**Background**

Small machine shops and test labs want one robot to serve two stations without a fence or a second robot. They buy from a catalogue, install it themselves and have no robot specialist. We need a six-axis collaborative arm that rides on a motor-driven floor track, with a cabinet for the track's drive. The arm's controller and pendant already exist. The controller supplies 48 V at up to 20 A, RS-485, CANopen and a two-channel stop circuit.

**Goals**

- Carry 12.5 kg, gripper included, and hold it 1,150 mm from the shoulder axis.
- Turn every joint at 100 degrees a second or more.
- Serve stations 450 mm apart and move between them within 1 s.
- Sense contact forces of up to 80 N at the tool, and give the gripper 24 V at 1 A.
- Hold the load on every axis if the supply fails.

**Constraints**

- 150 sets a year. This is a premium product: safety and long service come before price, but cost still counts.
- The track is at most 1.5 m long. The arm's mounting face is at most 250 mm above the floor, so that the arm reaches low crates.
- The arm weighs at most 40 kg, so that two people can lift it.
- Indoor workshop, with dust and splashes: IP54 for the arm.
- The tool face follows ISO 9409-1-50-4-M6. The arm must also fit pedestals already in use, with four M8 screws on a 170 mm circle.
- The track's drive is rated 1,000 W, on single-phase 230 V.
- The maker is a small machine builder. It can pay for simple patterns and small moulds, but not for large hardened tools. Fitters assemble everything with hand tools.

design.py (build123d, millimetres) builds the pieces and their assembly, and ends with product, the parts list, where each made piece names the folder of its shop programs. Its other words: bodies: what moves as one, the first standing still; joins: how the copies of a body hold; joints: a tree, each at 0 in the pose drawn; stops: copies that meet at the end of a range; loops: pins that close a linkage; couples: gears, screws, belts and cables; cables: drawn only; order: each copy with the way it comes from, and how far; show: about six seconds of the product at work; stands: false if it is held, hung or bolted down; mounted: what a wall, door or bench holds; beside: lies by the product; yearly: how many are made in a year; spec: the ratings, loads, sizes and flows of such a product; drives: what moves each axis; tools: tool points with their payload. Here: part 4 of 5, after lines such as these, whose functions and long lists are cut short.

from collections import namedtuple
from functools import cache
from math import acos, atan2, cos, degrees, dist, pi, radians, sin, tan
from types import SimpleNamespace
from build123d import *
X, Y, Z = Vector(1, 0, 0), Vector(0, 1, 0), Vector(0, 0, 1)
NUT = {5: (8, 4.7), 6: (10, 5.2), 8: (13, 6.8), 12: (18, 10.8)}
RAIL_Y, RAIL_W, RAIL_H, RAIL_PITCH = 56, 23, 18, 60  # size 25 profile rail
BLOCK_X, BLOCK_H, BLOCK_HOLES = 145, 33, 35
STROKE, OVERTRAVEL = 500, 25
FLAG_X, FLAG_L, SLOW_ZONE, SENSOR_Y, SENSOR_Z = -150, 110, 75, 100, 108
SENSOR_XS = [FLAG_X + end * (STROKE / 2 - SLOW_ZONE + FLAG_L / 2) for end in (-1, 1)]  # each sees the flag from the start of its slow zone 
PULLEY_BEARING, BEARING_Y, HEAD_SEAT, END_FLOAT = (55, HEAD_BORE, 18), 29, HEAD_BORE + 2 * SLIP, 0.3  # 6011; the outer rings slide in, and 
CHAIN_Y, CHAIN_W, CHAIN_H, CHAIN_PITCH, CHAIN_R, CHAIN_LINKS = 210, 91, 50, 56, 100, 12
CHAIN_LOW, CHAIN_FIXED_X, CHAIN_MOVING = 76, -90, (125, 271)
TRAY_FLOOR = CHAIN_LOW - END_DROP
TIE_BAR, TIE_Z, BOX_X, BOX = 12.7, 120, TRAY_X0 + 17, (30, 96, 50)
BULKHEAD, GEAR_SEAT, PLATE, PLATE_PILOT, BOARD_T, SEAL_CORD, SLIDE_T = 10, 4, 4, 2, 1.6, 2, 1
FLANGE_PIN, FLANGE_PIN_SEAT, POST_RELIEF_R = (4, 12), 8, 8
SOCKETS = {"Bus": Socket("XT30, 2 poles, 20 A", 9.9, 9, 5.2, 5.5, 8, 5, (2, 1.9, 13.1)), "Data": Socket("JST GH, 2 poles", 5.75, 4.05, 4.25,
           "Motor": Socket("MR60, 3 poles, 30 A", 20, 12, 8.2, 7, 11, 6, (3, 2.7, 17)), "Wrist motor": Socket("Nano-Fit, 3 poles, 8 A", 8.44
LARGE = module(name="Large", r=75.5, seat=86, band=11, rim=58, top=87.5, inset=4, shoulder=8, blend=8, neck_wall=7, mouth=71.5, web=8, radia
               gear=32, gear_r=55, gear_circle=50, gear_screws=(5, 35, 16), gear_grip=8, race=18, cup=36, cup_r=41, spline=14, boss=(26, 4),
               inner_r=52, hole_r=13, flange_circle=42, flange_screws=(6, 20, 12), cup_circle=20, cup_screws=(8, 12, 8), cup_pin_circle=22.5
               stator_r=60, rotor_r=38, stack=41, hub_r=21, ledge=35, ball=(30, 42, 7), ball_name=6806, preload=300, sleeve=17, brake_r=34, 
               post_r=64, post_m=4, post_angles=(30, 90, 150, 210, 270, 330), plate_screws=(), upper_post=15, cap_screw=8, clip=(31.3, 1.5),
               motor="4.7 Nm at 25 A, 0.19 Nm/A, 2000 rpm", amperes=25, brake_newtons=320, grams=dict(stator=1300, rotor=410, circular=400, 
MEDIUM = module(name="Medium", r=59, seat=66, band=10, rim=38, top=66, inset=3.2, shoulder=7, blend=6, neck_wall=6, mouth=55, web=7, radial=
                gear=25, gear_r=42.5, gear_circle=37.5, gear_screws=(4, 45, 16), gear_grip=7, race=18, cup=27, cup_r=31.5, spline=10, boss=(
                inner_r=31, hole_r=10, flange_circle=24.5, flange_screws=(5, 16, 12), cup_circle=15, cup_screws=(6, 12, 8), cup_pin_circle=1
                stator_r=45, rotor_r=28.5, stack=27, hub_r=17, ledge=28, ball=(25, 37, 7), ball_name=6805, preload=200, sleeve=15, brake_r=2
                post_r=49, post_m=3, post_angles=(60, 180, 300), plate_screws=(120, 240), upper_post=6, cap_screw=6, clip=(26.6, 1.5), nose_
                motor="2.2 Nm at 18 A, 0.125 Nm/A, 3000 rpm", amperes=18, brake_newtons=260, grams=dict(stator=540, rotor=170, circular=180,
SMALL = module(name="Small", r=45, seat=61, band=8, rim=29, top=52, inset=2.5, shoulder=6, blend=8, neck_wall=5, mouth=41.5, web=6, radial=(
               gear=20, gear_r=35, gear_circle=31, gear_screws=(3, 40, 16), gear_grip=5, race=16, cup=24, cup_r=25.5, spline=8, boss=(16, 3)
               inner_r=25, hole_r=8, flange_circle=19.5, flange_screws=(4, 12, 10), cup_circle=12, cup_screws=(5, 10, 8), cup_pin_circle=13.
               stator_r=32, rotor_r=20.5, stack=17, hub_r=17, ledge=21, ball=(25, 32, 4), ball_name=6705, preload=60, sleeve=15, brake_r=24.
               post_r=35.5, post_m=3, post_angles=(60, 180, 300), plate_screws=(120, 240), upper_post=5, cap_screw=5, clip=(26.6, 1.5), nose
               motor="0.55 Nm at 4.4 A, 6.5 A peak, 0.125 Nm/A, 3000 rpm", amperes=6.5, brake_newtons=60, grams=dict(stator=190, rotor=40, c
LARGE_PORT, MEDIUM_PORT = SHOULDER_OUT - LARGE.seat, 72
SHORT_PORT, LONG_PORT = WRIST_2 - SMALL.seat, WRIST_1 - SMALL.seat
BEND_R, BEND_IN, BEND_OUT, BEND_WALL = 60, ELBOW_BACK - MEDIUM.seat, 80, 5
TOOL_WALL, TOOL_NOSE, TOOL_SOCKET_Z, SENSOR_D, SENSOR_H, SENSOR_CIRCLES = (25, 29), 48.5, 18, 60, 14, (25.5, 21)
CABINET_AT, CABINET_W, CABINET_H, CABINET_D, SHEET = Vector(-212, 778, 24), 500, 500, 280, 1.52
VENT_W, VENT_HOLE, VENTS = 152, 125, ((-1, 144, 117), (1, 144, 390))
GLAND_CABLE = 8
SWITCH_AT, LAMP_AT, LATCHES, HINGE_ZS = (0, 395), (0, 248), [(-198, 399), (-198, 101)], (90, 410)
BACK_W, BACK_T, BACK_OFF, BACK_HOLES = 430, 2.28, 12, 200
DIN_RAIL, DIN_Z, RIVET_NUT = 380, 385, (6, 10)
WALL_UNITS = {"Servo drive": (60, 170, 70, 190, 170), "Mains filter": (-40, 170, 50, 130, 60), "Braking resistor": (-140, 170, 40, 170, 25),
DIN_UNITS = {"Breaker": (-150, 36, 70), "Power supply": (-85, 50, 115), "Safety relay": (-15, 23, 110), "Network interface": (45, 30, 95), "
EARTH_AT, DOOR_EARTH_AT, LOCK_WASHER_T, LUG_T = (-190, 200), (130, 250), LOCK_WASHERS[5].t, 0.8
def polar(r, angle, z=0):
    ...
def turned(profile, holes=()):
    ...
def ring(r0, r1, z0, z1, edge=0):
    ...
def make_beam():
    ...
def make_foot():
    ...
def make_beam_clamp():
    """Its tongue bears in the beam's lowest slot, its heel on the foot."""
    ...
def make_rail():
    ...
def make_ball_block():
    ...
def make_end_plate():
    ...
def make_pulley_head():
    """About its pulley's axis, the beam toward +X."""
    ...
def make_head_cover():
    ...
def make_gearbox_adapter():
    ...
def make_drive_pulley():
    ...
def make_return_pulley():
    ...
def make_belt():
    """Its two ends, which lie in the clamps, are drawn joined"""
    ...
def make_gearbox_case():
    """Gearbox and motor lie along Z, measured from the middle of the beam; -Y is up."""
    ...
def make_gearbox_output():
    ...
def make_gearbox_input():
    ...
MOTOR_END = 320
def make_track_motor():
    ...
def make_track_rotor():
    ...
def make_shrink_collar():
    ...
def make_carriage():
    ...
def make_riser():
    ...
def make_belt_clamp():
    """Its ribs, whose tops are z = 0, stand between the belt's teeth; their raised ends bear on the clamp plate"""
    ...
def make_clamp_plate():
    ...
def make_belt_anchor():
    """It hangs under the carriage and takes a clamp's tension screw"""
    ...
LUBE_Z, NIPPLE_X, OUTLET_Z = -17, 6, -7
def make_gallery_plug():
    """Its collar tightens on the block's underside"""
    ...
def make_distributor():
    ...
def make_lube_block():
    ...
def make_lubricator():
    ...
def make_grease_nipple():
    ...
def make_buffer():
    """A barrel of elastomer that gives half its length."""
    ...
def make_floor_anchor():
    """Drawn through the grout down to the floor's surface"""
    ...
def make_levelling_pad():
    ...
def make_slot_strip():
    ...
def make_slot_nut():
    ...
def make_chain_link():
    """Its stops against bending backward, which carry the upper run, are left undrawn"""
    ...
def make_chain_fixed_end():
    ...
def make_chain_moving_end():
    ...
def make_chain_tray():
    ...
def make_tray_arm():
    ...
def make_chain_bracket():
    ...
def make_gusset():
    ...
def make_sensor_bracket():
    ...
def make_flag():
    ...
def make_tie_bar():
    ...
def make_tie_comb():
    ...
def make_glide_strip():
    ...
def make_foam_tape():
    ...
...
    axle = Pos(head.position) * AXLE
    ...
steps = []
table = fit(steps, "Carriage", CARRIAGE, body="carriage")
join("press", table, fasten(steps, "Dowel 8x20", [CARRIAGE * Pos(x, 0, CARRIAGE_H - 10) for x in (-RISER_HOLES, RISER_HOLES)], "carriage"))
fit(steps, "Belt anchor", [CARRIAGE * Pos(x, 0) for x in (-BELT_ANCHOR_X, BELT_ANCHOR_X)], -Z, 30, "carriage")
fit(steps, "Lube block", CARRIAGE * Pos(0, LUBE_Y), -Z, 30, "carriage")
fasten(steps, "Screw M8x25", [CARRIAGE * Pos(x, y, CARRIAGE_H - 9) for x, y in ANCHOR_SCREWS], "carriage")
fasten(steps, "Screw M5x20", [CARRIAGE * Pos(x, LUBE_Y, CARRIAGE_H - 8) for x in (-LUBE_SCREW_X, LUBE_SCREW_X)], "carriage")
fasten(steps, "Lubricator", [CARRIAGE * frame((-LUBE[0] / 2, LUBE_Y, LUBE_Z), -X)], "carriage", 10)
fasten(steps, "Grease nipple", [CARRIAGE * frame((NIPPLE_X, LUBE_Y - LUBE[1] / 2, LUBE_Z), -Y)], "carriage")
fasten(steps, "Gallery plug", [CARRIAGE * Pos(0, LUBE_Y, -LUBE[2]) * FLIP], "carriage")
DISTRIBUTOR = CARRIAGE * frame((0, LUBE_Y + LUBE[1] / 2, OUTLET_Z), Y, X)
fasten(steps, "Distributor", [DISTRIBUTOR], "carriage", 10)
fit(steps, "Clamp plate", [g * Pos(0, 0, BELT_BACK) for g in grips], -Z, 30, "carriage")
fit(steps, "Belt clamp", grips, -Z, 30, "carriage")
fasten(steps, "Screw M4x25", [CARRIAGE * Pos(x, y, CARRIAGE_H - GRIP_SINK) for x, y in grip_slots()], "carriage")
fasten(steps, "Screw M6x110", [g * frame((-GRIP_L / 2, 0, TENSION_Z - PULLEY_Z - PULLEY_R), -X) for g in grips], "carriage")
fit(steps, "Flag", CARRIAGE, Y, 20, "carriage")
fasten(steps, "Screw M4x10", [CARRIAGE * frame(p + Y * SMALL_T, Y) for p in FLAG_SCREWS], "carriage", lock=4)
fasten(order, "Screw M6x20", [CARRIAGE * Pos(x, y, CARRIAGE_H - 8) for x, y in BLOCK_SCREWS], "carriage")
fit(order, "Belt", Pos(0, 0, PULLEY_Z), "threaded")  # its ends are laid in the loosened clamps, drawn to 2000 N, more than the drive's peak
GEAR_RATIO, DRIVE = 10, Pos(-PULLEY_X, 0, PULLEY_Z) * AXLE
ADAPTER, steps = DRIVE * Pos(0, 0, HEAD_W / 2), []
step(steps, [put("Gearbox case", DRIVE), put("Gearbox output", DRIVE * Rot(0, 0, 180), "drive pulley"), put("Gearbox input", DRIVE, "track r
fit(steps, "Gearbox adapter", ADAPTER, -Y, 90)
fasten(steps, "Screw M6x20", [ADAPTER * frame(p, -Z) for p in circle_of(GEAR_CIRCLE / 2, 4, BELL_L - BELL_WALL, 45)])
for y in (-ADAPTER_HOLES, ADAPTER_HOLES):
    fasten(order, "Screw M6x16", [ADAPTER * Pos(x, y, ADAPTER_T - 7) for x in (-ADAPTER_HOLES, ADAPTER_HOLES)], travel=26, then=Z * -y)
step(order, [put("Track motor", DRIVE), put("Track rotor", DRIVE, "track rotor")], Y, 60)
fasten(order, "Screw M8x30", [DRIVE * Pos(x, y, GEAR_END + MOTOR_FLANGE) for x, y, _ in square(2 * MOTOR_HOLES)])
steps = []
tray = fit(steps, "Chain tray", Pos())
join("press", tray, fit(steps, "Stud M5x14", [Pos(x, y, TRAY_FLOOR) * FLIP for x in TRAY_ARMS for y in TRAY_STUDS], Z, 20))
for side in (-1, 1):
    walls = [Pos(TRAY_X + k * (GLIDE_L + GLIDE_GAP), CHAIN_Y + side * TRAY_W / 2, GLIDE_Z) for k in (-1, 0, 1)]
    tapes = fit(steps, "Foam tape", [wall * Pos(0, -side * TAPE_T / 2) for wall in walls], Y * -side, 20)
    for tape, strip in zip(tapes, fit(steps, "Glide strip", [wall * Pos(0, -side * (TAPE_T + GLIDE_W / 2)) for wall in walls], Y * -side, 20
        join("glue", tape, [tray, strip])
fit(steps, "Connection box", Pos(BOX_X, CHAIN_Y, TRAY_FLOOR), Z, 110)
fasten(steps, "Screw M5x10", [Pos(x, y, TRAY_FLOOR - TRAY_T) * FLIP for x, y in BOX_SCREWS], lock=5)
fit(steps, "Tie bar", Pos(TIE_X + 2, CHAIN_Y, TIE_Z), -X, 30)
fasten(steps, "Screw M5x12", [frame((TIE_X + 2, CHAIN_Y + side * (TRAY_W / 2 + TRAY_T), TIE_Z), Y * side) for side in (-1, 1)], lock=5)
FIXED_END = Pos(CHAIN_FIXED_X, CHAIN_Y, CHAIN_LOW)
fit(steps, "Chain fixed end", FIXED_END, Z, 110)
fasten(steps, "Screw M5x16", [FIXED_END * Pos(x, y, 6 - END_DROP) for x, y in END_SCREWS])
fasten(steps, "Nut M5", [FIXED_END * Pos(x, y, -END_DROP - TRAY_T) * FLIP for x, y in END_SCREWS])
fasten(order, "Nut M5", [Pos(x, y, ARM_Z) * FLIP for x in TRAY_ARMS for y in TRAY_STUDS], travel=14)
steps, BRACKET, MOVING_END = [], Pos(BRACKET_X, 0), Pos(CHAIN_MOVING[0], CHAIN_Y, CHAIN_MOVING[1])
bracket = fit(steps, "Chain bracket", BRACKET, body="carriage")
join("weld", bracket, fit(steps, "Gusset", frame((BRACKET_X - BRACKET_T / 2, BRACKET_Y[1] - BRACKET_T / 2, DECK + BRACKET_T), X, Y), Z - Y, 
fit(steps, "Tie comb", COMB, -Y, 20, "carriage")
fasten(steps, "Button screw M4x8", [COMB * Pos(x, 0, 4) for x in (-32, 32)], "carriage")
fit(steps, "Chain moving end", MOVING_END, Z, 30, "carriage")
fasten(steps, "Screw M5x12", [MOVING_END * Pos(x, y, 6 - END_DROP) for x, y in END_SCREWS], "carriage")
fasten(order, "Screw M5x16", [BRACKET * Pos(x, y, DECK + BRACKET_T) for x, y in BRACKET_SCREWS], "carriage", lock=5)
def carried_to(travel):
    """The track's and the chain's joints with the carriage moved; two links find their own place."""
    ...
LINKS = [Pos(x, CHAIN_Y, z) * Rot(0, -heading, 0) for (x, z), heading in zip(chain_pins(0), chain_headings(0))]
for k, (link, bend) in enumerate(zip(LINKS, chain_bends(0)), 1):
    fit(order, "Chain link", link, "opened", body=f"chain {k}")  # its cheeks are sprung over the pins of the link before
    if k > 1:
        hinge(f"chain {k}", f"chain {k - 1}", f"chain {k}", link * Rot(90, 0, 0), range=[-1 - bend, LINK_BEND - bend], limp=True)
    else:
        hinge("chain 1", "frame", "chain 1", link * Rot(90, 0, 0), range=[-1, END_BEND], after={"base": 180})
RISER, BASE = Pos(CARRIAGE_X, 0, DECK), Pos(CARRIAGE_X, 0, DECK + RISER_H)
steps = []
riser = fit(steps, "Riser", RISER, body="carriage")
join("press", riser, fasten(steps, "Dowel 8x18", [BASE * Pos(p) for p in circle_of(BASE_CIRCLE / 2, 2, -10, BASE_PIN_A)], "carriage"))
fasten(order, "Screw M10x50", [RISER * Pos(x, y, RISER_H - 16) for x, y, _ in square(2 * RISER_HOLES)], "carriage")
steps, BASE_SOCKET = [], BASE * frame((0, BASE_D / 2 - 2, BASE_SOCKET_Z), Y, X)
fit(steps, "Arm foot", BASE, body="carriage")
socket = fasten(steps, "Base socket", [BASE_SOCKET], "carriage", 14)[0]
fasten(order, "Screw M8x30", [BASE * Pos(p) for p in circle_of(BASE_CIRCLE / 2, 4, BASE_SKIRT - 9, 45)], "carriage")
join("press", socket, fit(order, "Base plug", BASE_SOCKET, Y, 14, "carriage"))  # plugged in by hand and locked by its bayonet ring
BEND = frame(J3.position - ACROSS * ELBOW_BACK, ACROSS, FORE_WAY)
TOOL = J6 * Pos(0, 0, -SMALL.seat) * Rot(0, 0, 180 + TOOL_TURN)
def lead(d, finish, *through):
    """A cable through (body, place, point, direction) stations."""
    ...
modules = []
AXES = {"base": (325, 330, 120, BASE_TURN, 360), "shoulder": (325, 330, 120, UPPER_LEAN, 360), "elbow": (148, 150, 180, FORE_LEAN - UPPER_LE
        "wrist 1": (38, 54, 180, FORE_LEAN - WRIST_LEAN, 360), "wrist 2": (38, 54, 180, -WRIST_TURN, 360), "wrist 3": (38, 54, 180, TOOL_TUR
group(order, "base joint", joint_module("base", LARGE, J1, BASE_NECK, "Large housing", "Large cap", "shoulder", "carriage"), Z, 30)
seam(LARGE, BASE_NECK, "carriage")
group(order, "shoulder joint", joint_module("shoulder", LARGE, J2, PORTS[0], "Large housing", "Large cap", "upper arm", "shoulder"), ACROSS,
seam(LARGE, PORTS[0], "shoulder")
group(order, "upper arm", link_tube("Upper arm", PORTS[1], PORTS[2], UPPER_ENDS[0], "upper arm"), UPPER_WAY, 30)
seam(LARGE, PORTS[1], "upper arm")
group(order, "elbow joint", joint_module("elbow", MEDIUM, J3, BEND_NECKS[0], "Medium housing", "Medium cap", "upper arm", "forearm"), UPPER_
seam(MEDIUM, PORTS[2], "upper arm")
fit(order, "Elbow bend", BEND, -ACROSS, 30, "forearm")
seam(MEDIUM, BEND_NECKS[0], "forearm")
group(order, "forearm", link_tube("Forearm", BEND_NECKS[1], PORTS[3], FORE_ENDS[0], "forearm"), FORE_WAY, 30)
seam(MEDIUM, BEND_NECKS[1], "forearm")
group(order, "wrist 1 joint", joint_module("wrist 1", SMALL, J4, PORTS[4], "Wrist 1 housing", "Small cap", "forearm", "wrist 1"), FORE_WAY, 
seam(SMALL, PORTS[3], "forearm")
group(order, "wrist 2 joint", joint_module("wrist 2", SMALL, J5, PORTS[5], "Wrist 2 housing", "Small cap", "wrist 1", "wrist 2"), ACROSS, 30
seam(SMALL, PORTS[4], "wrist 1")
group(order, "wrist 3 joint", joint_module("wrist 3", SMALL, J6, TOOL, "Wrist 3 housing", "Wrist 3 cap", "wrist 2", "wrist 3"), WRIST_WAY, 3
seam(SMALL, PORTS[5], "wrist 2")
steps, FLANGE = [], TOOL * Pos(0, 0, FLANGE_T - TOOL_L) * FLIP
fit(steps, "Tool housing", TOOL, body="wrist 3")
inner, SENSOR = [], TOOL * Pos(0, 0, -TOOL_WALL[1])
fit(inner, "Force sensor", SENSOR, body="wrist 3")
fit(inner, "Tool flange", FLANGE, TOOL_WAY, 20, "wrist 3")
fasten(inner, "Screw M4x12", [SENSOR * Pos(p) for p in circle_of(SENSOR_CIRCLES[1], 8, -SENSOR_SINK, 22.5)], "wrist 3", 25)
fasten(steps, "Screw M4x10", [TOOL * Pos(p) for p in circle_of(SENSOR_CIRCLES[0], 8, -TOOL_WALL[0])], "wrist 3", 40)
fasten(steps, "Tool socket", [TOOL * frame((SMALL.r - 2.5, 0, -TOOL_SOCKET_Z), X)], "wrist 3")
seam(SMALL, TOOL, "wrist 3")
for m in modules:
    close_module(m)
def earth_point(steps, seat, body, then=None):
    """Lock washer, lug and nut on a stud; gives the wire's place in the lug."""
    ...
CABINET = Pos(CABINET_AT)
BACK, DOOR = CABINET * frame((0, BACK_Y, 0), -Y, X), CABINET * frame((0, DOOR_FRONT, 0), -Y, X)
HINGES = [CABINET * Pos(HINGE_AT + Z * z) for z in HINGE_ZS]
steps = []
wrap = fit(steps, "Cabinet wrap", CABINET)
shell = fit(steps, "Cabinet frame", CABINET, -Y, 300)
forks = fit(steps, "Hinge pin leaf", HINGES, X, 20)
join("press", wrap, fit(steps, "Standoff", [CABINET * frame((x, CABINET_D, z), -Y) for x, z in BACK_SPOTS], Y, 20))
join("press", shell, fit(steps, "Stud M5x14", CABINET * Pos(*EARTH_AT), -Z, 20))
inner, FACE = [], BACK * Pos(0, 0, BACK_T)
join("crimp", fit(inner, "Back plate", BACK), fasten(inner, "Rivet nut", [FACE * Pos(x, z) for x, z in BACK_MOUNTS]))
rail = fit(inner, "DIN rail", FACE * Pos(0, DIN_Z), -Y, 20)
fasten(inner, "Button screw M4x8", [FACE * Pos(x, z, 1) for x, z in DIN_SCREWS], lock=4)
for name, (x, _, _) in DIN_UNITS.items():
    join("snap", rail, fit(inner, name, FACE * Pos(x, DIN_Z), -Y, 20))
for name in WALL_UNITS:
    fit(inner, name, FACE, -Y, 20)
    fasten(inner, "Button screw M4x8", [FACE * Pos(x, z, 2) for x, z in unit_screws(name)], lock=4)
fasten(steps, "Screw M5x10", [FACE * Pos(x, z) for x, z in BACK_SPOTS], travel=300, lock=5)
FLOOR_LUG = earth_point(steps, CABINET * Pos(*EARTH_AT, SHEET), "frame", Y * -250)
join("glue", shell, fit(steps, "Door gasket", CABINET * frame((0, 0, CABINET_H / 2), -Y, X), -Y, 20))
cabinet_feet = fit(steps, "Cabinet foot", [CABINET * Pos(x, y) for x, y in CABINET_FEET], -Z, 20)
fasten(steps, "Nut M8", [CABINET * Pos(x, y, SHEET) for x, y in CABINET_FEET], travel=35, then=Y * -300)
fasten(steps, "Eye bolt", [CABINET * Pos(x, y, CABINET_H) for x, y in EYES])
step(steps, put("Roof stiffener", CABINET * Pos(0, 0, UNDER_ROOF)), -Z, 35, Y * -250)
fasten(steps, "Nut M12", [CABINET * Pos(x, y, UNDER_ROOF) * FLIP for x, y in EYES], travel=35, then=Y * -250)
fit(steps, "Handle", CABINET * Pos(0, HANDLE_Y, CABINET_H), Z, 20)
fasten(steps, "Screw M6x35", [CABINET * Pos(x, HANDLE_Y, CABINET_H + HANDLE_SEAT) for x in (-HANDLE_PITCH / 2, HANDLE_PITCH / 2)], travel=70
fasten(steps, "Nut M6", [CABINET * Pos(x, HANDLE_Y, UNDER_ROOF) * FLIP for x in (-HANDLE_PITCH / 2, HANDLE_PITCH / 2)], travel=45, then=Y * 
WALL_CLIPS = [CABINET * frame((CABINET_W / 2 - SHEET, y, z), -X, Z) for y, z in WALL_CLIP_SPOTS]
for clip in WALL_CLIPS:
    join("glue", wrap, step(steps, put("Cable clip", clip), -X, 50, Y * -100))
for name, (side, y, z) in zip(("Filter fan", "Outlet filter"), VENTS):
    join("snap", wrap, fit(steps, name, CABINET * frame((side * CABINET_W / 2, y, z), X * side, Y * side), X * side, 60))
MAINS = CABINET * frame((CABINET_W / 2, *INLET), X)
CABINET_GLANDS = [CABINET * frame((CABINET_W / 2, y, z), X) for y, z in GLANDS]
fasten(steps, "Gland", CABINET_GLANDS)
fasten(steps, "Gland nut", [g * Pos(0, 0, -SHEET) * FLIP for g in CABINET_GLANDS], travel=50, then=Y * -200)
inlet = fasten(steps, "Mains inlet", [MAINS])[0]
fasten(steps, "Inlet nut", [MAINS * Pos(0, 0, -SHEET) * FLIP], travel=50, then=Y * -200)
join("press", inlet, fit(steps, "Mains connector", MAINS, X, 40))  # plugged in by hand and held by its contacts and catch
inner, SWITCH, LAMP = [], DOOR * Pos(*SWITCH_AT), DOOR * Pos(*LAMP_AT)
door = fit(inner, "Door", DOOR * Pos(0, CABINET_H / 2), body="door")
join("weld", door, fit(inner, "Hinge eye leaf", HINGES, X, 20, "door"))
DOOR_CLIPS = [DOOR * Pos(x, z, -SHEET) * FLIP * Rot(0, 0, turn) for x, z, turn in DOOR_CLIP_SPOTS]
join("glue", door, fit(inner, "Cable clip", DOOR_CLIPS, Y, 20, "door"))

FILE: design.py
DOOR_STUD = DOOR * Pos(*DOOR_EARTH_AT, -SHEET) * FLIP * Rot(0, 0, -90)
join("weld", door, fit(inner, "Weld stud", DOOR_STUD, Y, 20, "door"))
DOOR_LUG = earth_point(inner, DOOR_STUD * Pos(0, 0, 0.8), "door")
switch = step(inner, [put("Switch body", SWITCH, "door"), put("Switch knob", SWITCH, "main switch")], -Y, 50)
fit(inner, "Lamp", LAMP, -Y, 30, "door")
# Where the cabinet stands, its door clears the chain bracket with the carriage at the motor's end
hinge("door", "frame", "door", HINGES[0], range=[0, 178], after={**carried_to(-STROKE), "latch 1": 90, "latch 2": 90}, holds_by="hand")
hinge("main switch", "door", "main switch", SWITCH, range=[0, 90], holds_by=switch)
for k, spot in enumerate(LATCHES, 1):
    latch = step(inner, [put("Latch body", DOOR * Pos(*spot), "door"), put("Latch spindle", DOOR * Pos(*spot), f"latch {k}")], -Y, 40)
    hinge(f"latch {k}", "door", f"latch {k}", DOOR * Pos(*spot), range=[0, 90], holds_by=latch)
fasten(inner, "Panel nut", [DOOR * Pos(*spot, -SHEET) * FLIP for spot in (SWITCH_AT, LAMP_AT, *LATCHES)], "door", 50)
for k, spot in enumerate(LATCHES, 1):
    fit(inner, "Latch cam", DOOR * Pos(*spot), Y, 20, f"latch {k}")
    fasten(inner, "Button screw M5x8", [DOOR * Pos(*spot, CAM_Z - 4) * FLIP], f"latch {k}", 20, lock=5)
steps += [{"group": "door", "steps": inner}, {"put": ["@door"], "path": [(18, 0, 0), (0, -60, 0)]}]
for fork, pin in zip(forks, fasten(steps, "Hinge pin", [h * Pos(0, 0, HINGE_L / 2) for h in HINGES], travel=HINGE_L + 5)):
    join("press", fork, pin)
group(order, "cabinet", steps, Z, 50)
WALL_PLUG = frame((-120, 1170, 28), -X)
fit(order, "Mains plug", WALL_PLUG, Z, 60)


def copies(name, piece):
    return [place * piece for place in places[name]]


if __name__ == "__main__":
    assembly = Compound(children=[
        *copies("Levelling pad", make_levelling_pad()),  # Levelling pad
        *copies("Foot", make_foot()),  # Foot
        *copies("Floor anchor", make_floor_anchor()),  # Floor anchor
        *copies("Levelling bolt", make_levelling_bolt()),  # Levelling bolt
        *copies("Beam", make_beam()),  # Beam
        *copies("Beam clamp", make_beam_clamp()),  # Beam clamp
        *copies("Slot strip", make_slot_strip()),  # Slot strip
        *copies("Slot nut", make_slot_nut()),  # Slot nut
        *copies("Rail", make_rail()),  # Rail
        *copies("Ball block", make_ball_block()),  # Ball block
        *copies("Sensor bracket", make_sensor_bracket()),  # Sensor bracket
        *copies("Tray arm", make_tray_arm()),  # Tray arm
        *copies("Proximity switch", make_proximity_switch()),  # Proximity switch
        *copies("Switch nut", nut(12, 17, 4)),  # Switch nut
        *copies("Pulley head", make_pulley_head()),  # Pulley head
        *copies("Drive pulley", make_drive_pulley()),  # Drive pulley
        *copies("Pulley bearing outer ring", ball_ring(*PULLEY_BEARING, True)),  # Pulley bearing outer ring
        *copies("Pulley bearing inner ring", ball_ring(*PULLEY_BEARING, False)),  # Pulley bearing inner ring
        *copies("Head cover", make_head_cover()),  # Head cover
        *copies("End plate", make_end_plate()),  # End plate
        *copies("Buffer", make_buffer()),  # Buffer
        *copies("Return pulley", make_return_pulley()),  # Return pulley
        *copies("Carriage", make_carriage()),  # Carriage
        *copies("Belt anchor", make_belt_anchor()),  # Belt anchor
        *copies("Lube block", make_lube_block()),  # Lube block
        *copies("Lubricator", make_lubricator()),  # Lubricator
        *copies("Grease nipple", make_grease_nipple()),  # Grease nipple
        *copies("Gallery plug", make_gallery_plug()),  # Gallery plug
        *copies("Distributor", make_distributor()),  # Distributor
        *copies("Clamp plate", make_clamp_plate()),  # Clamp plate
        *copies("Belt clamp", make_belt_clamp()),  # Belt clamp
        *copies("Flag", make_flag()),  # Flag
        *copies("Belt", make_belt()),  # Belt
        *copies("Shrink collar", make_shrink_collar()),  # Shrink collar
        *copies("Gearbox case", make_gearbox_case()),  # Gearbox case
        *copies("Gearbox output", make_gearbox_output()),  # Gearbox output
        *copies("Gearbox input", make_gearbox_input()),  # Gearbox input
        *copies("Gearbox adapter", make_gearbox_adapter()),  # Gearbox adapter
        *copies("Track motor", make_track_motor()),  # Track motor
        *copies("Track rotor", make_track_rotor()),  # Track rotor
        *copies("Chain tray", make_chain_tray()),  # Chain tray
        *copies("Glide strip", make_glide_strip()),  # Glide strip
        *copies("Foam tape", make_foam_tape()),  # Foam tape
        *copies("Connection box", make_connection_box()),  # Connection box
        *copies("Tie bar", make_tie_bar()),  # Tie bar
        *copies("Chain fixed end", make_chain_fixed_end()),  # Chain fixed end
        *copies("Chain bracket", make_chain_bracket()),  # Chain bracket
        *copies("Gusset", make_gusset()),  # Gusset
        *copies("Tie comb", make_tie_comb()),  # Tie comb
        *copies("Chain moving end", make_chain_moving_end()),  # Chain moving end
        *copies("Chain link", make_chain_link()),  # Chain link
        *copies("Riser", make_riser()),  # Riser
        *copies("Arm foot", make_arm_foot()),  # Arm foot
        *copies("Base socket", make_base_socket()),  # Base socket
        *copies("Base plug", make_base_plug()),  # Base plug
        *copies("Gland", make_gland()),  # Gland
        *copies("Large housing", make_large_housing()),  # Large housing
        *copies("Large bearing outer ring", ball_ring(*LARGE.ball, True)),  # Large bearing outer ring
        *copies("Large bearing inner ring", ball_ring(*LARGE.ball, False)),  # Large bearing inner ring
        *copies("Large snap ring", snap_ring(LARGE)),  # Large snap ring
        *copies("Large wave spring", wave_spring(LARGE)),  # Large wave spring
        *copies("Large stator", stator(LARGE)),  # Large stator
        *copies("Large motor shaft", make_large_motor_shaft()),  # Large motor shaft
        *copies("Large rotor", rotor(LARGE)),  # Large rotor
        *copies("Large brake star", make_large_brake_star()),  # Large brake star
        *copies("Large disc spring", disc_spring(LARGE)),  # Large disc spring
        *copies("Large circlip", brake_circlip(LARGE)),  # Large circlip
        *copies("Large nose circlip", nose_circlip(LARGE)),  # Large nose circlip
        *copies("Large brake lining", lining(LARGE)),  # Large brake lining
        *copies("Large pressure ring", make_large_pressure_ring()),  # Large pressure ring
        *copies("Large shaft seal", shaft_seal(LARGE)),  # Large shaft seal
        *copies("Large guide bearing outer ring", ball_ring(*LARGE.guide, True)),  # Large guide bearing outer ring
        *copies("Large guide bearing inner ring", ball_ring(*LARGE.guide, False)),  # Large guide bearing inner ring
        *copies("Large mounting plate", make_large_mounting_plate()),  # Large mounting plate
        *copies("Brake solenoid", make_brake_solenoid()),  # Brake solenoid
        *copies("Brake pin", make_brake_pin()),  # Brake pin
        *copies("Large wave generator", wave_generator(LARGE)),  # Large wave generator
        *copies("Large output race", make_large_output_race()),  # Large output race
        *copies("Large output ring", output_ring(LARGE)),  # Large output ring
        *copies("Large flexspline", flexspline(LARGE)),  # Large flexspline
        *copies("Large circular spline", circular_spline(LARGE)),  # Large circular spline
        *copies("Bearing carrier", make_bearing_carrier()),  # Bearing carrier
        *copies("Large output flange", make_large_output_flange()),  # Large output flange
        *copies("Large wire sleeve", make_large_wire_sleeve()),  # Large wire sleeve
        *copies("Large seal ring", seal_ring(LARGE)),  # Large seal ring
        *copies("Large slide ring", slide_ring(LARGE)),  # Large slide ring
        *copies("Large motor encoder ring", motor_encoder_ring(LARGE)),  # Large motor encoder ring
        *copies("Large output encoder ring", output_encoder_ring(LARGE)),  # Large output encoder ring
        *copies("Large drive board", make_large_drive_board()),  # Large drive board
        *copies("Read head", make_read_head()),  # Read head
        *copies("Bus socket", board_socket("Bus")),  # Bus socket
        *copies("Bus plug", board_plug("Bus")),  # Bus plug
        *copies("Data socket", board_socket("Data")),  # Data socket
        *copies("Data plug", board_plug("Data")),  # Data plug
        *copies("Brake socket", board_socket("Brake")),  # Brake socket
        *copies("Brake plug", board_plug("Brake")),  # Brake plug
        *copies("Motor socket", board_socket("Motor")),  # Motor socket
        *copies("Motor plug", board_plug("Motor")),  # Motor plug
        *copies("Wrist motor socket", board_socket("Wrist motor")),  # Wrist motor socket
        *copies("Wrist motor plug", board_plug("Wrist motor")),  # Wrist motor plug
        *copies("Large gasket", make_large_gasket()),  # Large gasket
        *copies("Large cap", make_large_cap()),  # Large cap
        *copies("Large band", make_large_band()),  # Large band
        *copies("Upper arm tube", make_upper_arm_tube()),  # Upper arm tube
        *copies("Upper arm flare", make_upper_arm_flare()),  # Upper arm flare
        *copies("Upper arm collar", make_upper_arm_collar()),  # Upper arm collar
        *copies("Medium housing", make_medium_housing()),  # Medium housing
        *copies("Medium bearing outer ring", ball_ring(*MEDIUM.ball, True)),  # Medium bearing outer ring
        *copies("Medium bearing inner ring", ball_ring(*MEDIUM.ball, False)),  # Medium bearing inner ring
        *copies("Medium snap ring", snap_ring(MEDIUM)),  # Medium snap ring
        *copies("Medium wave spring", wave_spring(MEDIUM)),  # Medium wave spring
        *copies("Medium stator", stator(MEDIUM)),  # Medium stator
        *copies("Medium motor shaft", make_medium_motor_shaft()),  # Medium motor shaft
        *copies("Medium rotor", rotor(MEDIUM)),  # Medium rotor
        *copies("Medium brake star", make_medium_brake_star()),  # Medium brake star
        *copies("Medium disc spring", disc_spring(MEDIUM)),  # Medium disc spring
        *copies("Medium circlip", brake_circlip(MEDIUM)),  # Medium circlip
        *copies("Nose circlip", nose_circlip(MEDIUM)),  # Nose circlip
        *copies("Brake lining", lining(MEDIUM)),  # Brake lining
        *copies("Pressure ring", make_pressure_ring()),  # Pressure ring
        *copies("Shaft seal", shaft_seal(MEDIUM)),  # Shaft seal
        *copies("Guide bearing outer ring", ball_ring(*MEDIUM.guide, True)),  # Guide bearing outer ring
        *copies("Guide bearing inner ring", ball_ring(*MEDIUM.guide, False)),  # Guide bearing inner ring
        *copies("Medium mounting plate", make_medium_mounting_plate()),  # Medium mounting plate
        *copies("Medium wave generator", wave_generator(MEDIUM)),  # Medium wave generator
        *copies("Medium output race", output_race(MEDIUM)),  # Medium output race
        *copies("Medium output ring", output_ring(MEDIUM)),  # Medium output ring
        *copies("Medium flexspline", flexspline(MEDIUM)),  # Medium flexspline
        *copies("Medium circular spline", circular_spline(MEDIUM)),  # Medium circular spline
        *copies("Medium output flange", make_medium_output_flange()),  # Medium output flange
        *copies("Medium wire sleeve", make_medium_wire_sleeve()),  # Medium wire sleeve
        *copies("Medium seal ring", seal_ring(MEDIUM)),  # Medium seal ring
        *copies("Medium slide ring", slide_ring(MEDIUM)),  # Medium slide ring
        *copies("Medium motor encoder ring", motor_encoder_ring(MEDIUM)),  # Medium motor encoder ring
        *copies("Medium output encoder ring", output_encoder_ring(MEDIUM)),  # Medium output encoder ring
        *copies("Medium drive board", make_medium_drive_board()),  # Medium drive board
        *copies("Medium gasket", make_medium_gasket()),  # Medium gasket
        *copies("Medium cap", make_medium_cap()),  # Medium cap
        *copies("Medium band", make_medium_band()),  # Medium band
        *copies("Elbow bend", make_elbow_bend()),  # Elbow bend
        *copies("Forearm tube", make_forearm_tube()),  # Forearm tube
        *copies("Forearm flare", make_forearm_flare()),  # Forearm flare
        *copies("Forearm collar", make_forearm_collar()),  # Forearm collar
        *copies("Wrist 1 housing", make_wrist_1_housing()),  # Wrist 1 housing
        *copies("Small bearing outer ring", ball_ring(*SMALL.ball, True)),  # Small bearing outer ring
        *copies("Small bearing inner ring", ball_ring(*SMALL.ball, False)),  # Small bearing inner ring
        *copies("Small snap ring", snap_ring(SMALL)),  # Small snap ring
        *copies("Small wave spring", wave_spring(SMALL)),  # Small wave spring
        *copies("Small stator", stator(SMALL)),  # Small stator
        *copies("Small motor shaft", make_small_motor_shaft()),  # Small motor shaft
        *copies("Small rotor", rotor(SMALL)),  # Small rotor
        *copies("Small brake star", make_small_brake_star()),  # Small brake star
        *copies("Small disc spring", disc_spring(SMALL)),  # Small disc spring
        *copies("Small circlip", brake_circlip(SMALL)),  # Small circlip
        *copies("Small mounting plate", make_small_mounting_plate()),  # Small mounting plate
        *copies("Small wave generator", wave_generator(SMALL)),  # Small wave generator
        *copies("Small output race", output_race(SMALL)),  # Small output race
        *copies("Small output ring", output_ring(SMALL)),  # Small output ring
        *copies("Small flexspline", flexspline(SMALL)),  # Small flexspline
        *copies("Small circular spline", circular_spline(SMALL)),  # Small circular spline
        *copies("Small output flange", make_small_output_flange()),  # Small output flange
        *copies("Small wire sleeve", make_small_wire_sleeve()),  # Small wire sleeve
        *copies("Small seal ring", seal_ring(SMALL)),  # Small seal ring
        *copies("Small slide ring", slide_ring(SMALL)),  # Small slide ring
        *copies("Small motor encoder ring", motor_encoder_ring(SMALL)),  # Small motor encoder ring
        *copies("Small output encoder ring", output_encoder_ring(SMALL)),  # Small output encoder ring
        *copies("Small drive board", make_small_drive_board()),  # Small drive board
        *copies("Small gasket", make_small_gasket()),  # Small gasket
        *copies("Small cap", make_small_cap()),  # Small cap
        *copies("Small band", make_small_band()),  # Small band
        *copies("Wrist 2 housing", make_wrist_2_housing()),  # Wrist 2 housing
        *copies("Wrist 3 housing", make_wrist_1_housing()),  # Wrist 3 housing
        *copies("Wrist 3 cap", make_small_cap()),  # Wrist 3 cap
        *copies("Grey band", make_small_band()),  # Grey band
        *copies("Tool housing", make_tool_housing()),  # Tool housing
        *copies("Force sensor", make_force_sensor()),  # Force sensor
        *copies("Tool flange", make_tool_flange()),  # Tool flange
        *copies("Tool socket", make_tool_socket()),  # Tool socket
        *copies("Cabinet wrap", make_cabinet_wrap()),  # Cabinet wrap
        *copies("Cabinet frame", make_cabinet_frame()),  # Cabinet frame
        *copies("Hinge pin leaf", make_hinge_pin_leaf()),  # Hinge pin leaf
        *copies("Standoff", turned(ring(2.5, 3.55, 0, BACK_OFF))),  # Standoff
        *copies("Back plate", make_back_plate()),  # Back plate
        *copies("Rivet nut", make_rivet_nut()),  # Rivet nut
        *copies("DIN rail", make_din_rail()),  # DIN rail
        *copies("Breaker", din_unit("Breaker")),  # Breaker
        *copies("Power supply", din_unit("Power supply")),  # Power supply
        *copies("Safety relay", din_unit("Safety relay")),  # Safety relay
        *copies("Network interface", din_unit("Network interface")),  # Network interface
        *copies("Terminal block", din_unit("Terminal block")),  # Terminal block
        *copies("Servo drive", wall_unit("Servo drive")),  # Servo drive
        *copies("Mains filter", wall_unit("Mains filter")),  # Mains filter
        *copies("Braking resistor", wall_unit("Braking resistor")),  # Braking resistor
        *copies("Earth bar", wall_unit("Earth bar")),  # Earth bar
        *copies("Lock washer", lock_washer(5)),  # Lock washer
        *copies("Lock washer M3", lock_washer(3)),  # Lock washer M3
        *copies("Lock washer M4", lock_washer(4)),  # Lock washer M4
        *copies("Lock washer M6", lock_washer(6)),  # Lock washer M6
        *copies("Lock washer M8", lock_washer(8)),  # Lock washer M8
        *copies("Earth lug", make_earth_lug()),  # Earth lug

        *copies("Door gasket", make_door_gasket()),  # Door gasket
        *copies("Cabinet foot", make_cabinet_foot()),  # Cabinet foot
        *copies("Eye bolt", make_eye_bolt()),  # Eye bolt
        *copies("Roof stiffener", make_roof_stiffener()),  # Roof stiffener
        *copies("Handle", make_handle()),  # Handle
        *copies("Filter fan", make_vent(True)),  # Filter fan
        *copies("Outlet filter", make_vent()),  # Outlet filter
        *copies("Gland nut", nut(16, 22, 5)),  # Gland nut
        *copies("Mains inlet", make_mains_inlet()),  # Mains inlet
        *copies("Inlet nut", nut(32, 41, 6)),  # Inlet nut
        *copies("Mains connector", make_mains_connector()),  # Mains connector
        *copies("Door", make_door()),  # Door
        *copies("Hinge eye leaf", make_hinge_eye_leaf()),  # Hinge eye leaf
        *copies("Hinge pin", make_hinge_pin()),  # Hinge pin
        *copies("Cable clip", make_cable_clip()),  # Cable clip
        *copies("Weld stud", make_weld_stud()),  # Weld stud
        *copies("Switch body", make_switch_body()),  # Switch body
        *copies("Switch knob", make_switch_knob()),  # Switch knob
        *copies("Lamp", make_lamp()),  # Lamp
        *copies("Latch body", make_latch_body()),  # Latch body
        *copies("Latch spindle", make_latch_spindle()),  # Latch spindle
        *copies("Panel nut", nut(22, 27, 5)),  # Panel nut
        *copies("Latch cam", make_latch_cam()),  # Latch cam
        *copies("Mains plug", make_mains_plug()),  # Mains plug
        *copies("Button screw M4x8", button_screw(4, 8)),  # Button screw M4x8
        *copies("Button screw M5x8", button_screw(5, 8)),  # Button screw M5x8
        *copies("Countersunk screw M3x10", countersunk_screw(3, 10)),  # Countersunk screw M3x10
        *copies("Countersunk screw M4x12", countersunk_screw(4, 12)),  # Countersunk screw M4x12
        *copies("Dowel 3x8", dowel(*SMALL.cup_pin)),  # Dowel 3x8
        *copies("Dowel 4x10", dowel(4, 10)),  # Dowel 4x10
        *copies("Dowel 4x12", dowel(*FLANGE_PIN)),  # Dowel 4x12
        *copies("Dowel 5x10", dowel(*LARGE.cup_pin)),  # Dowel 5x10
        *copies("Dowel 6x20", dowel(6, 20)),  # Dowel 6x20
        *copies("Dowel 8x18", dowel(8, 18)),  # Dowel 8x18
        *copies("Dowel 8x20", dowel(8, 20)),  # Dowel 8x20
        *copies("Long post M3x12", post(3, 12, 2)),  # Long post M3x12
        *copies("Long post M3x15", post(3, 15, 2)),  # Long post M3x15
        *copies("Long post M4x15", post(4, 15, 2)),  # Long post M4x15
        *copies("Nut M5", nut(5, *NUT[5])),  # Nut M5
        *copies("Nut M6", nut(6, *NUT[6])),  # Nut M6
        *copies("Nut M8", nut(8, *NUT[8])),  # Nut M8
        *copies("Nut M12", nut(12, *NUT[12])),  # Nut M12
        *copies("Post M3x5", post(3, 5)),  # Post M3x5
        *copies("Post M3x6", post(3, 6)),  # Post M3x6
        *copies("Post M3x12", post(3, 12)),  # Post M3x12
        *copies("Post M3x15", post(3, 15)),  # Post M3x15
        *copies("Post M4x15", post(4, 15)),  # Post M4x15
        *copies("Screw M3x8", cap_screw(3, 8)),  # Screw M3x8
        *copies("Screw M3x10", cap_screw(3, 10)),  # Screw M3x10
        *copies("Screw M3x40", cap_screw(3, 40)),  # Screw M3x40
        *copies("Screw M4x10", cap_screw(4, 10)),  # Screw M4x10
        *copies("Screw M4x12", cap_screw(4, 12)),  # Screw M4x12
        *copies("Screw M4x25", cap_screw(4, 25)),  # Screw M4x25
        *copies("Screw M4x45", cap_screw(4, 45)),  # Screw M4x45
        *copies("Screw M5x8", cap_screw(5, 8)),  # Screw M5x8
        *copies("Screw M5x10", cap_screw(5, 10)),  # Screw M5x10
        *copies("Screw M5x12", cap_screw(5, 12)),  # Screw M5x12
        *copies("Screw M5x16", cap_screw(5, 16)),  # Screw M5x16
        *copies("Screw M5x20", cap_screw(5, 20)),  # Screw M5x20
        *copies("Screw M5x35", cap_screw(5, 35)),  # Screw M5x35
        *copies("Screw M6x12", cap_screw(6, 12)),  # Screw M6x12
        *copies("Screw M6x16", cap_screw(6, 16)),  # Screw M6x16
        *copies("Screw M6x20", cap_screw(6, 20)),  # Screw M6x20
        *copies("Screw M6x35", cap_screw(6, 35)),  # Screw M6x35
        *copies("Screw M6x110", cap_screw(6, 110)),  # Screw M6x110
        *copies("Screw M8x12", cap_screw(8, 12)),  # Screw M8x12
        *copies("Screw M8x25", cap_screw(8, 25)),  # Screw M8x25
        *copies("Screw M8x30", cap_screw(8, 30)),  # Screw M8x30
        *copies("Screw M8x35", cap_screw(8, 35)),  # Screw M8x35
        *copies("Screw M10x50", cap_screw(10, 50)),  # Screw M10x50
        *copies("Sealing screw M3x5", cap_screw(3, 5)),  # Sealing screw M3x5
        *copies("Sealing screw M3x6", cap_screw(3, 6)),  # Sealing screw M3x6
        *copies("Sealing screw M4x8", cap_screw(4, 8)),  # Sealing screw M4x8
        *copies("Set screw M3x3", set_screw(3, 3)),  # Set screw M3x3
        *copies("Stud M5x14", dowel(5, 14)),  # Stud M5x14
    ])

# Electrics. A lead with a black, grey or pale sheath holds all the cores of its circuit
#   230 V, 10 A: floor cable, inlet, main switch, breaker, mains filter, servo drive (with its braking resistor) and 24 V supply.
#   Earth, 2.5 mm2, one wire to a terminal: from the inlet to the earth bar on the back plate, and from there to the box, the door, the rail's terminal, the servo drive and the track motor.
#   24 V, 5 A, from the cabinet's supply: lamp, fan, safety relay, network interface, proximity switches, the track motor's brake.
#   Track motor, 6 A, 18 A peak, and its brake: the servo drive, by the power cable. Its encoder: the servo drive, by the encoder cable.
#   The track's commands and position: CANopen from the arm's controller, by the connection box, a screened pair in the signal cable and the terminal block to the network interface, and on to the servo drive.
#   Proximity switches: the servo drive's limit inputs, by the connection box and the signal cable. Over 0.7 m/s in a slow zone the drive makes a quick stop, which from 1.5 m/s takes 96 mm at 1000 N,
#     and 100 are left; at 0.7 m/s an overrun brings 18 J to two buffers. Unless the arm is folded, its controller holds the track to 0.25 m/s and the quick stop to 3 m/s2.
#   Stop button (on the arm's pendant): two channels by the connection box and the signal cable to the safety relay, which takes the drive's torque off and drops the brake;
#     the arm's controller cuts the 48 V, and all six brake pins fall.
#   48 V, 13 A, 20 A peak, and RS-485, from the arm's controller, which fuses them at 20 A and plans each move within that: connection box, chain, base plug, then from drive board to drive board, and on to
#     the tool board in the force sensor. Inside the arm they run as loose, fine-stranded wires, which bear the twist: 2.5 mm2 to each pole all the way, and a twisted pair. Their plugs pass through the sleeves.
#   24 V, 1.5 A, from the tool board's converter, which limits the current: the tool socket.
#   Each joint's motor, 25, 18 or 6.5 A: its board's three-phase bridge, by three leads of 4, 2.5 or 0.5 mm2. Brake solenoid: the board's low-side switch, by its two leads. Both encoders: read heads on the board.
WORLD, PALE, BLACK, EARTH, EARTH_D = Pos(), "#f2f1ea plastic", "black rubber", "green plastic", 3.6
CORES, CORE_BEND = ((2.6, "red plastic", -2.6), (2.6, "black plastic", 0.1), (1.6, "grey plastic", 2.3)), 9  # diameter, colour and place in the row of plus, minus and the pair
Row = namedtuple("Row", "body at way across")


def back(stations):
    return [(body, place, p, -Vector(v)) for body, place, p, v in stations[::-1]]


def row(body, place, p, v, across=Y):
    """A place that the bus's three cores pass side by side."""
    return Row(body, point(place, Vector(p)), way(place, Vector(v)), way(place, across))


def reverse(rows):
    return [r._replace(way=-r.way) for r in rows[::-1]]


def twisted(first, last):
    """A straight run over which the row turns."""
    angle = degrees(atan2(first.across.cross(last.across).dot(first.way), first.across.dot(last.across)))
    return [first, *[last._replace(at=first.at + (last.at - first.at) * k / 4, across=first.across.rotate(Axis((0, 0, 0), first.way), angle * k / 4)) for k in (1, 2, 3)], last]


def plug_back(m, key, wire=0):
    """Where a wire leaves its plug; wire counts from the plug's middle."""
    seat = board_sockets(m.s)[key]
    k = SOCKETS[seat.kind]
    return m.case, m.at * socket_place(m.s, seat), (k.out, wire * k.pitch, k.height / 2), X


def bus(start, rows, end=None):
    """start, end: a module and its pair of plugs."""
    def ends(m, key):
        return plug_back(m, key, 0.5), plug_back(m, key, -0.5), plug_back(m, f"{key} data")

    for k, (d, finish, offset) in enumerate(CORES):
        lead(d, finish, ends(*start)[k], *[(r.body, WORLD, r.at + r.across * offset, r.way) for r in rows], *(back([ends(*end)[k]]) if end else []))


def down_sleeve(m, place, across=Y):
    """From the board over the sleeve's end, and down to its mouth; there the row lies as across does in place."""
    s, top = m.s, m.s.board + BOARD_T + SOCKETS["Bus"].height / 2
    first = row(m.case, m.at, polar(-1, SLEEVE_A, top - CORE_BEND), -Z, polar(1, SLEEVE_A + 90))
    return twisted(first, row(m.output, m.at, (0, 0, -s.seat), -Z)._replace(across=way(place, across)))


def out_of_port(m, reach):
    """From the board down through its notch, over the ledge, and to the middle of the port."""
    s, x = m.s, reach - CORE_BEND
    z = s.ledge + PLATE + 5
    return [row(m.case, m.at, (x - CORE_BEND, 0, z), X), row(m.case, m.at, (x, 0, z - CORE_BEND), -Z), row(m.case, m.at, (x, 0, CORE_BEND), -Z), row(m.case, m.at, (reach, 0, 0), X)]


def through_seam(outer, inner, port):
    """From one module's sleeve into the port of the next."""
    bus((outer, "sleeve"), [*down_sleeve(outer, inner.at), *reverse(out_of_port(inner, port))[1:]], (inner, "port"))


M1, M2, M3, M4, M5, M6 = modules
bus((M1, "sleeve"), [*down_sleeve(M1, BASE, X), row("carriage", BASE, (0, 0, 45), -Z, X), row("carriage", BASE_SOCKET, (0, 0, -60), Z, X), row("carriage", BASE_SOCKET, (0, 0, -4), Z, X)])
through_seam(M2, M1, LARGE_PORT)
up_arm, down_arm = out_of_port(M2, LARGE_PORT), reverse(out_of_port(M3, MEDIUM_PORT))
bus((M2, "port"), [*up_arm[:-1], *twisted(up_arm[-1], down_arm[0]), *down_arm[1:]], (M3, "port"))
down_arm = reverse(out_of_port(M4, SHORT_PORT))
bus((M3, "sleeve"), [*down_sleeve(M3, BEND), *twisted(row("forearm", BEND, (BEND_R, 0, 0), X), down_arm[0]), *down_arm[1:]], (M4, "port"))
through_seam(M4, M5, LONG_PORT)
through_seam(M5, M6, SHORT_PORT)
TOOL_LOOP = [((9, 0, -9), X, Y), ((20, 12, -10), Y, -X), ((0, 25, -12), -X, -Y), ((-20, 12, -14), -Y, X), ((-9, 0, -16), X, Y), ((0, 0, -TOOL_WALL[0]), -Z, Y)]  # a slack turn takes the last joint's twist
bus((M6, "sleeve"), [*down_sleeve(M6, TOOL), *[row("wrist 3", TOOL, *spot) for spot in TOOL_LOOP]])
for m in modules:
    s, mouth = m.s, board_sockets(m.s)["motor"].mouth
    k = SOCKETS[s.motor_socket]
    for n, spot, colour in zip((1, 0, -1), lead_spots(s), ("brown", "black", "grey")):
        rise = (spot.X, mouth.Y - n * k.pitch, s.board + BOARD_T + k.height / 2 - lead_bend(s))
        lead(s.lead_d, f"{colour} plastic", (m.case, m.at, spot, Z), (m.case, m.at, rise, Z), *back([plug_back(m, "motor", n)]))
    for n, colour in ((-0.5, "red"), (0.5, "black")):
        z = s.board - SOCKETS["Brake"].height / 2
        lead(1.2, f"{colour} plastic", (m.case, m.at, Vector(-s.brake_r, 0, z - 3) + polar(5.5, 245 - 20 * n), polar(1, 225)), (m.case, m.at, (-s.brake_r - 11 - 2 * n, -10.5, z), -Y), *back([plug_back(m, "brake", n)]))


def chain_way(y):
    return [("frame", WORLD, (BOX_X + BOX[0] / 2, CHAIN_Y + y, CHAIN_LOW), X), ("frame", FIXED_END, (0, y, 0), X),
            *[(f"chain {k}", link, (CHAIN_PITCH / 2, y, 0), X) for k, link in enumerate(LINKS, 1)], ("carriage", MOVING_END, (-20, y, -5), -X), ("carriage", MOVING_END, (-52, y, -12), -X)]


lead(8, BLACK, *chain_way(-10), ("carriage", MOVING_END, (-77, -35, -14), -Y), ("carriage", MOVING_END, (-52, -60, -18), X), ("carriage", MOVING_END, (20, -60, -19), X),
     ("carriage", BASE_SOCKET, (-BASE_PLUG_L, 0, BASE_PLUG_Z), X))
lead(6, "#2a3540 plastic", *chain_way(12))  # air, from the connection box to the bracket, where the user's gripper line plugs in
for x in (-1, 1):  # grease, from the distributor to each ball block
    end = x * (BLOCK_X - 41.5)
    lead(2.5, PALE, ("carriage", DISTRIBUTOR, (4.6 * x, 0, 10), X * x), ("carriage", CARRIAGE, (end, -RAIL_Y, OUTLET_Z), X * x))
    lead(2.5, PALE, ("carriage", DISTRIBUTOR, (2 * x, 0, 14), Z), *[("carriage", CARRIAGE, (2 * x, y, -14), Y) for y in (-30, 30)], ("carriage", CARRIAGE, (25 * x, RAIL_Y, OUTLET_Z), X * x),
         ("carriage", CARRIAGE, (end, RAIL_Y, OUTLET_Z), X * x))
lead(2, BLACK, ("wrist 3", TOOL, (4, 0, -TOOL_WALL[0]), Z), ("wrist 3", TOOL, (11, 0, -TOOL_SOCKET_Z), X), ("wrist 3", TOOL, (SMALL.r - 8.5, 0, -TOOL_SOCKET_Z), X))


def floor(*spots):
    return [("frame", WORLD, (x, y, 4.5), (u, v, 0)) for x, y, u, v in spots]


def from_cabinet(gland, p, v):
    return [("frame", FACE, p, v), ("frame", gland, (0, 0, -30), Z), ("frame", gland, (0, 0, 60), Z)]


POWER_WAY = [*from_cabinet(CABINET_GLANDS[2], (60, 75, 150), -Y), *floor((174, 758, -0.3, -1), (16, 682, -1, -0.1), (-327, 663, -1, -0.1), (-458, 575, -0.3, -1)),
             ("frame", WORLD, (-500, 430, 30), (-0.5, -1, 0.4)), ("frame", DRIVE, (32, 10, MOTOR_END + 2), -Z)]
lead(GLAND_CABLE, PALE, *POWER_WAY)
lead(GLAND_CABLE, PALE, *from_cabinet(CABINET_GLANDS[1], (80, 75, 110), -Y), *floor((245, 680, -0.2, -1), (138, 606, -1, -0.3), (-191, 582, -1, -0.05), (-390, 470, -0.5, -1)),
     ("frame", WORLD, (-480, 385, 70), (-1, -0.6, 0.7)), ("frame", DRIVE, (32, -10, MOTOR_END + 30), -Z), ("frame", DRIVE, (32, -10, MOTOR_END + 2), -Z))
lead(GLAND_CABLE, PALE, *from_cabinet(CABINET_GLANDS[0], (150, DIN_Z - 45, 20), -Y), *floor((408, 709, 0, -1), (330, 590, -1, -0.7), (-100, 400, -1, -0.25)), ("frame", WORLD, (-400, 320, 25), (-1, -0.5, 0.3)),
     ("frame", WORLD, (-440, 272, 65), (0, -1, 0.5)), ("frame", WORLD, (BOX_X - BOX[0] / 2 - 8, CHAIN_Y + 30, TRAY_FLOOR + 28), X))
lead(16, "#333333 rubber", ("frame", MAINS, (0, 0, 160), Z), ("frame", WORLD, (318, 895, 172), (0.5, 1, -0.5)), ("frame", WORLD, (345, 1080, 70), (-0.1, 1, -0.5)),
     ("frame", WORLD, (180, 1190, 9), -X), ("frame", WALL_PLUG, (0, 0, 0), Z))
for k, x in enumerate(SENSOR_XS):
    lead(4, BLACK, ("frame", WORLD, (x, SENSOR_Y, SENSOR_Z - 24), -Z), *([("frame", WORLD, (x - 20, SENSOR_Y + 20, 64), -X), ("frame", WORLD, (-385, SENSOR_Y + 30, 64), -X)] if k else []),
         ("frame", WORLD, (-408, 150 + 6 * k, 68 + 8 * k), Y), ("frame", WORLD, (BOX_X - BOX[0] / 2 - 8, CHAIN_Y - 30, TRAY_FLOOR + 25 + 6 * k), X))


def terminal(name, side, offset=0):
    """A terminal on top (side 1) or underneath (-1) of a unit on the back plate, and the way out of it."""
    if name in DIN_UNITS:
        return "frame", FACE, (DIN_UNITS[name][0] + offset, DIN_Z + side * 45, 20), Y * side
    x, z, _, height, depth = WALL_UNITS[name]
    return "frame", FACE, (x + offset, z + side * height / 2, depth - 10), Y * side


def wire(d, finish, start, *rest):
    lead(d, finish, start, *rest[:-1], *back(rest[-1:]))


def earth_terminal(k):
    """One of the six in the earth bar's front."""
    x, z, _, _, depth = WALL_UNITS["Earth bar"]
    return "frame", FACE, (x, z + 11 * (k - 2.5), depth), Z


def door_loop(u, v):
    """From the door's last clip to the clip on the wall, by a loop that hangs beside the hinges; u and v: the wire's place in the clips' eyes."""
    return [("door", DOOR_CLIPS[1], (0, u, CLIP_H + v), X), ("frame", CABINET, (207 + u, 40, 110 - v), Y), ("frame", WALL_CLIPS[0], (0, -v, CLIP_H - u), X)]


wire(5, BLACK, ("door", SWITCH, (3, 0, -40), -Z), ("door", DOOR_CLIPS[0], (0, 2.6, CLIP_H), X), *door_loop(-2.6, 2), ("frame", CABINET, (205, 90, 330), -X), ("frame", CABINET, (180, 60, 260), -Z), ("frame", MAINS, (0, 0, -16), -Z))
wire(5, BLACK, ("door", SWITCH, (-3, 0, -40), -Z), ("door", DOOR_CLIPS[0], (0, -2.6, CLIP_H), X), *door_loop(2.6, 2), ("frame", CABINET, (220, 110, 345), Z), ("frame", CABINET, (160, 120, 465), -X), ("frame", CABINET, (-90, 200, 470), -X), terminal("Breaker", 1))
wire(5, BLACK, terminal("Breaker", -1, -8), terminal("Mains filter", 1, -12))
wire(5, BLACK, terminal("Mains filter", -1), ("frame", FACE, (-15, 45, 70), X), terminal("Servo drive", -1, -25))
wire(5, BLACK, terminal("Breaker", -1, 8), ("frame", FACE, (-120, DIN_Z - 62, 20), X), terminal("Power supply", -1, -12))
wire(5, BLACK, terminal("Braking resistor", 1), ("frame", FACE, (-50, 295, 100), X), terminal("Servo drive", 1, -25))
wire(5, "grey plastic", terminal("Safety relay", -1), terminal("Servo drive", 1, -8))  # both channels of the safe torque off
wire(5, "grey plastic", terminal("Network interface", -1), terminal("Servo drive", 1, 8))  # bus
wire(5, "grey plastic", terminal("Terminal block", -1, -34), ("frame", FACE, (75, DIN_Z - 62, 20), -X), terminal("Network interface", -1, 9))  # the signal cable's bus pair
wire(5, "grey plastic", terminal("Terminal block", -1, -25), terminal("Servo drive", 1, 25))  # 24 V and the limit switches
wire(5, "grey plastic", terminal("Safety relay", 1, 6), ("frame", FACE, (70, DIN_Z + 70, 30), X), terminal("Terminal block", 1, 20))  # both channels of the stop button
for u, finish in ((-1.5, "red plastic"), (1.5, "blue plastic")):  # 24 V and its return
    for (a, a_x), (b, b_x) in ((("Power supply", 15), ("Safety relay", -8)), (("Safety relay", -2), ("Network interface", -6)), (("Network interface", 6), ("Terminal block", -20))):
        wire(2, finish, terminal(a, 1, a_x + u), ("frame", FACE, ((DIN_UNITS[a][0] + DIN_UNITS[b][0]) / 2, DIN_Z + 60 - u, 20), X), terminal(b, 1, b_x - u))
    wire(2, finish, ("door", LAMP, (u, 0, -22), -Z), ("door", DOOR, (160 + u, 340, -14), X), *door_loop(u + 2, -3), ("frame", CABINET, (200, 170 + u, 330), Y - X), ("frame", FACE, (150 + u, DIN_Z - 75, 30), -X), terminal("Terminal block", -1, u))
    wire(2, finish, terminal("Power supply", -1, 15 + u), ("frame", CABINET, (-130, 170 + u, 230), -Z), ("frame", CABINET, (45 - CABINET_W / 2, VENTS[0][1] + u, VENTS[0][2] + 59), X))
lead(EARTH_D, EARTH, earth_terminal(0), ("frame", CABINET, (170, 110, 70), -Y), *POWER_WAY[1:])  # the power cable's earth core
wire(EARTH_D, EARTH, ("frame", FLOOR_LUG, (0, 0, 0), X), ("frame", CABINET, (80, 90, 30), X), ("frame", CABINET, (150, 170, 125), Y + Z), earth_terminal(1))
wire(EARTH_D, EARTH, terminal("Servo drive", -1, 25), ("frame", FACE, (125, 55, 110), X), earth_terminal(2))
wire(EARTH_D, EARTH, ("frame", MAINS, (8, 0, -16), -Z), ("frame", CABINET, (170, 130, 165), Y), earth_terminal(3))
wire(EARTH_D, EARTH, ("door", DOOR_LUG, (0, 0, 0), X), ("door", DOOR, (165, 335, -12), X), *door_loop(-3, -3), ("frame", CABINET, (215, 150, 325), Y - X), ("frame", CABINET, (175, 190, 230), -Z), earth_terminal(4))
wire(EARTH_D, EARTH, terminal("Terminal block", -1, 32), ("frame", FACE, (162, 215, 45), -Y), earth_terminal(5))


def show():
    def pose(*angles):
        return dict(zip(AXES, angles))

    def run(start, end, first, last, count=18):
        for k in range(1, count + 1):
            t = k / count
            travel, ease = start + (end - start) * t, t * t * (3 - 2 * t)
            yield dict(move={**carried_to(travel), **{name: first[name] + (last[name] - first[name]) * ease for name in AXES}}, seconds=0.11, steady=True)

    rest, pick, lift = pose(0, 0, 0, 0, 0, 0), pose(100, -42.5, 22.5, 25.5, -5, 0), pose(100, -25, 25, 45.5, -5, 0)
    over, place = pose(60, -35, 40, 50.5, 85, 180), pose(60, -57.5, 47.5, 35.5, 85, 180)
    return [dict(move=pick, seconds=1.2), dict(move=lift, seconds=0.6), *run(0, -STROKE, lift, over), dict(move=place, seconds=0.6), dict(move=over, seconds=0.6), *run(-STROKE, 0, over, rest)]


def made(name, material, finish, folder=None, **more):
    return {name: dict(folder=(folder or name).lower().replace(" ", "_"), material=material, finish=finish, **more)}


def bought(names, what, finish, grams, material="steel", **more):
    names, grams = ([names], [grams]) if isinstance(names, str) else (names, grams)
    return {name: dict(bought=what, finish=finish, material=material, grams=g, **more) for name, g in zip(names, grams)}


ALLOY, CAST, STEEL = "aluminium 6061-T6", "aluminium A356", "mild steel S235"
BRIGHT, SATIN, GREY, BLUE, CREAM, DARK = "aluminium", "#c3c6c6 paint", "#9b9fa0 paint", "#a9cbf2 plastic", "#ebe9e0 paint", "#2b2c2e plastic"
pieces = {}
for name in ("End plate", "Pulley head", "Head cover", "Gearbox adapter", "Carriage", "Riser", "Belt anchor", "Lube block", "Tie bar", "Drive pulley", "Return pulley",
             "Arm foot", *TUBE_ENDS, "Upper arm tube", "Forearm tube", "Tool housing", "Tool flange"):
    pieces |= made(name, ALLOY, BRIGHT)
for name in ("Foot", "Beam clamp", "Belt clamp", "Clamp plate", "Chain bracket", "Gusset", "Sensor bracket", "Flag"):
    pieces |= made(name, STEEL, "zinc steel")
for name in ("Cabinet wrap", "Cabinet frame", "Door"):
    pieces |= made(name, "steel DC01", CREAM)
for name in ("Large housing", "Medium housing", "Wrist 1 housing", "Wrist 2 housing", "Elbow bend"):
    pieces |= made(name, CAST, GREY)
pieces |= made("Beam", "aluminium 6063-T6", BRIGHT) | made("Chain tray", "aluminium 6063-T6", BRIGHT) | made("Tray arm", "structural steel S355", "zinc steel")
pieces |= made("Back plate", "galvanised steel DX51D", "zinc steel") | made("Roof stiffener", "galvanised steel DX51D", "zinc steel")
pieces |= made("Wrist 3 housing", CAST, SATIN, "Wrist 1 housing") | made("Wrist 3 cap", "PC-ABS", "#c3c6c6 plastic", "Small cap") | made("Grey band", "rubber NBR", "#9b9fa0 rubber", "Small band")
pieces |= made("Bearing carrier", ALLOY, BRIGHT)
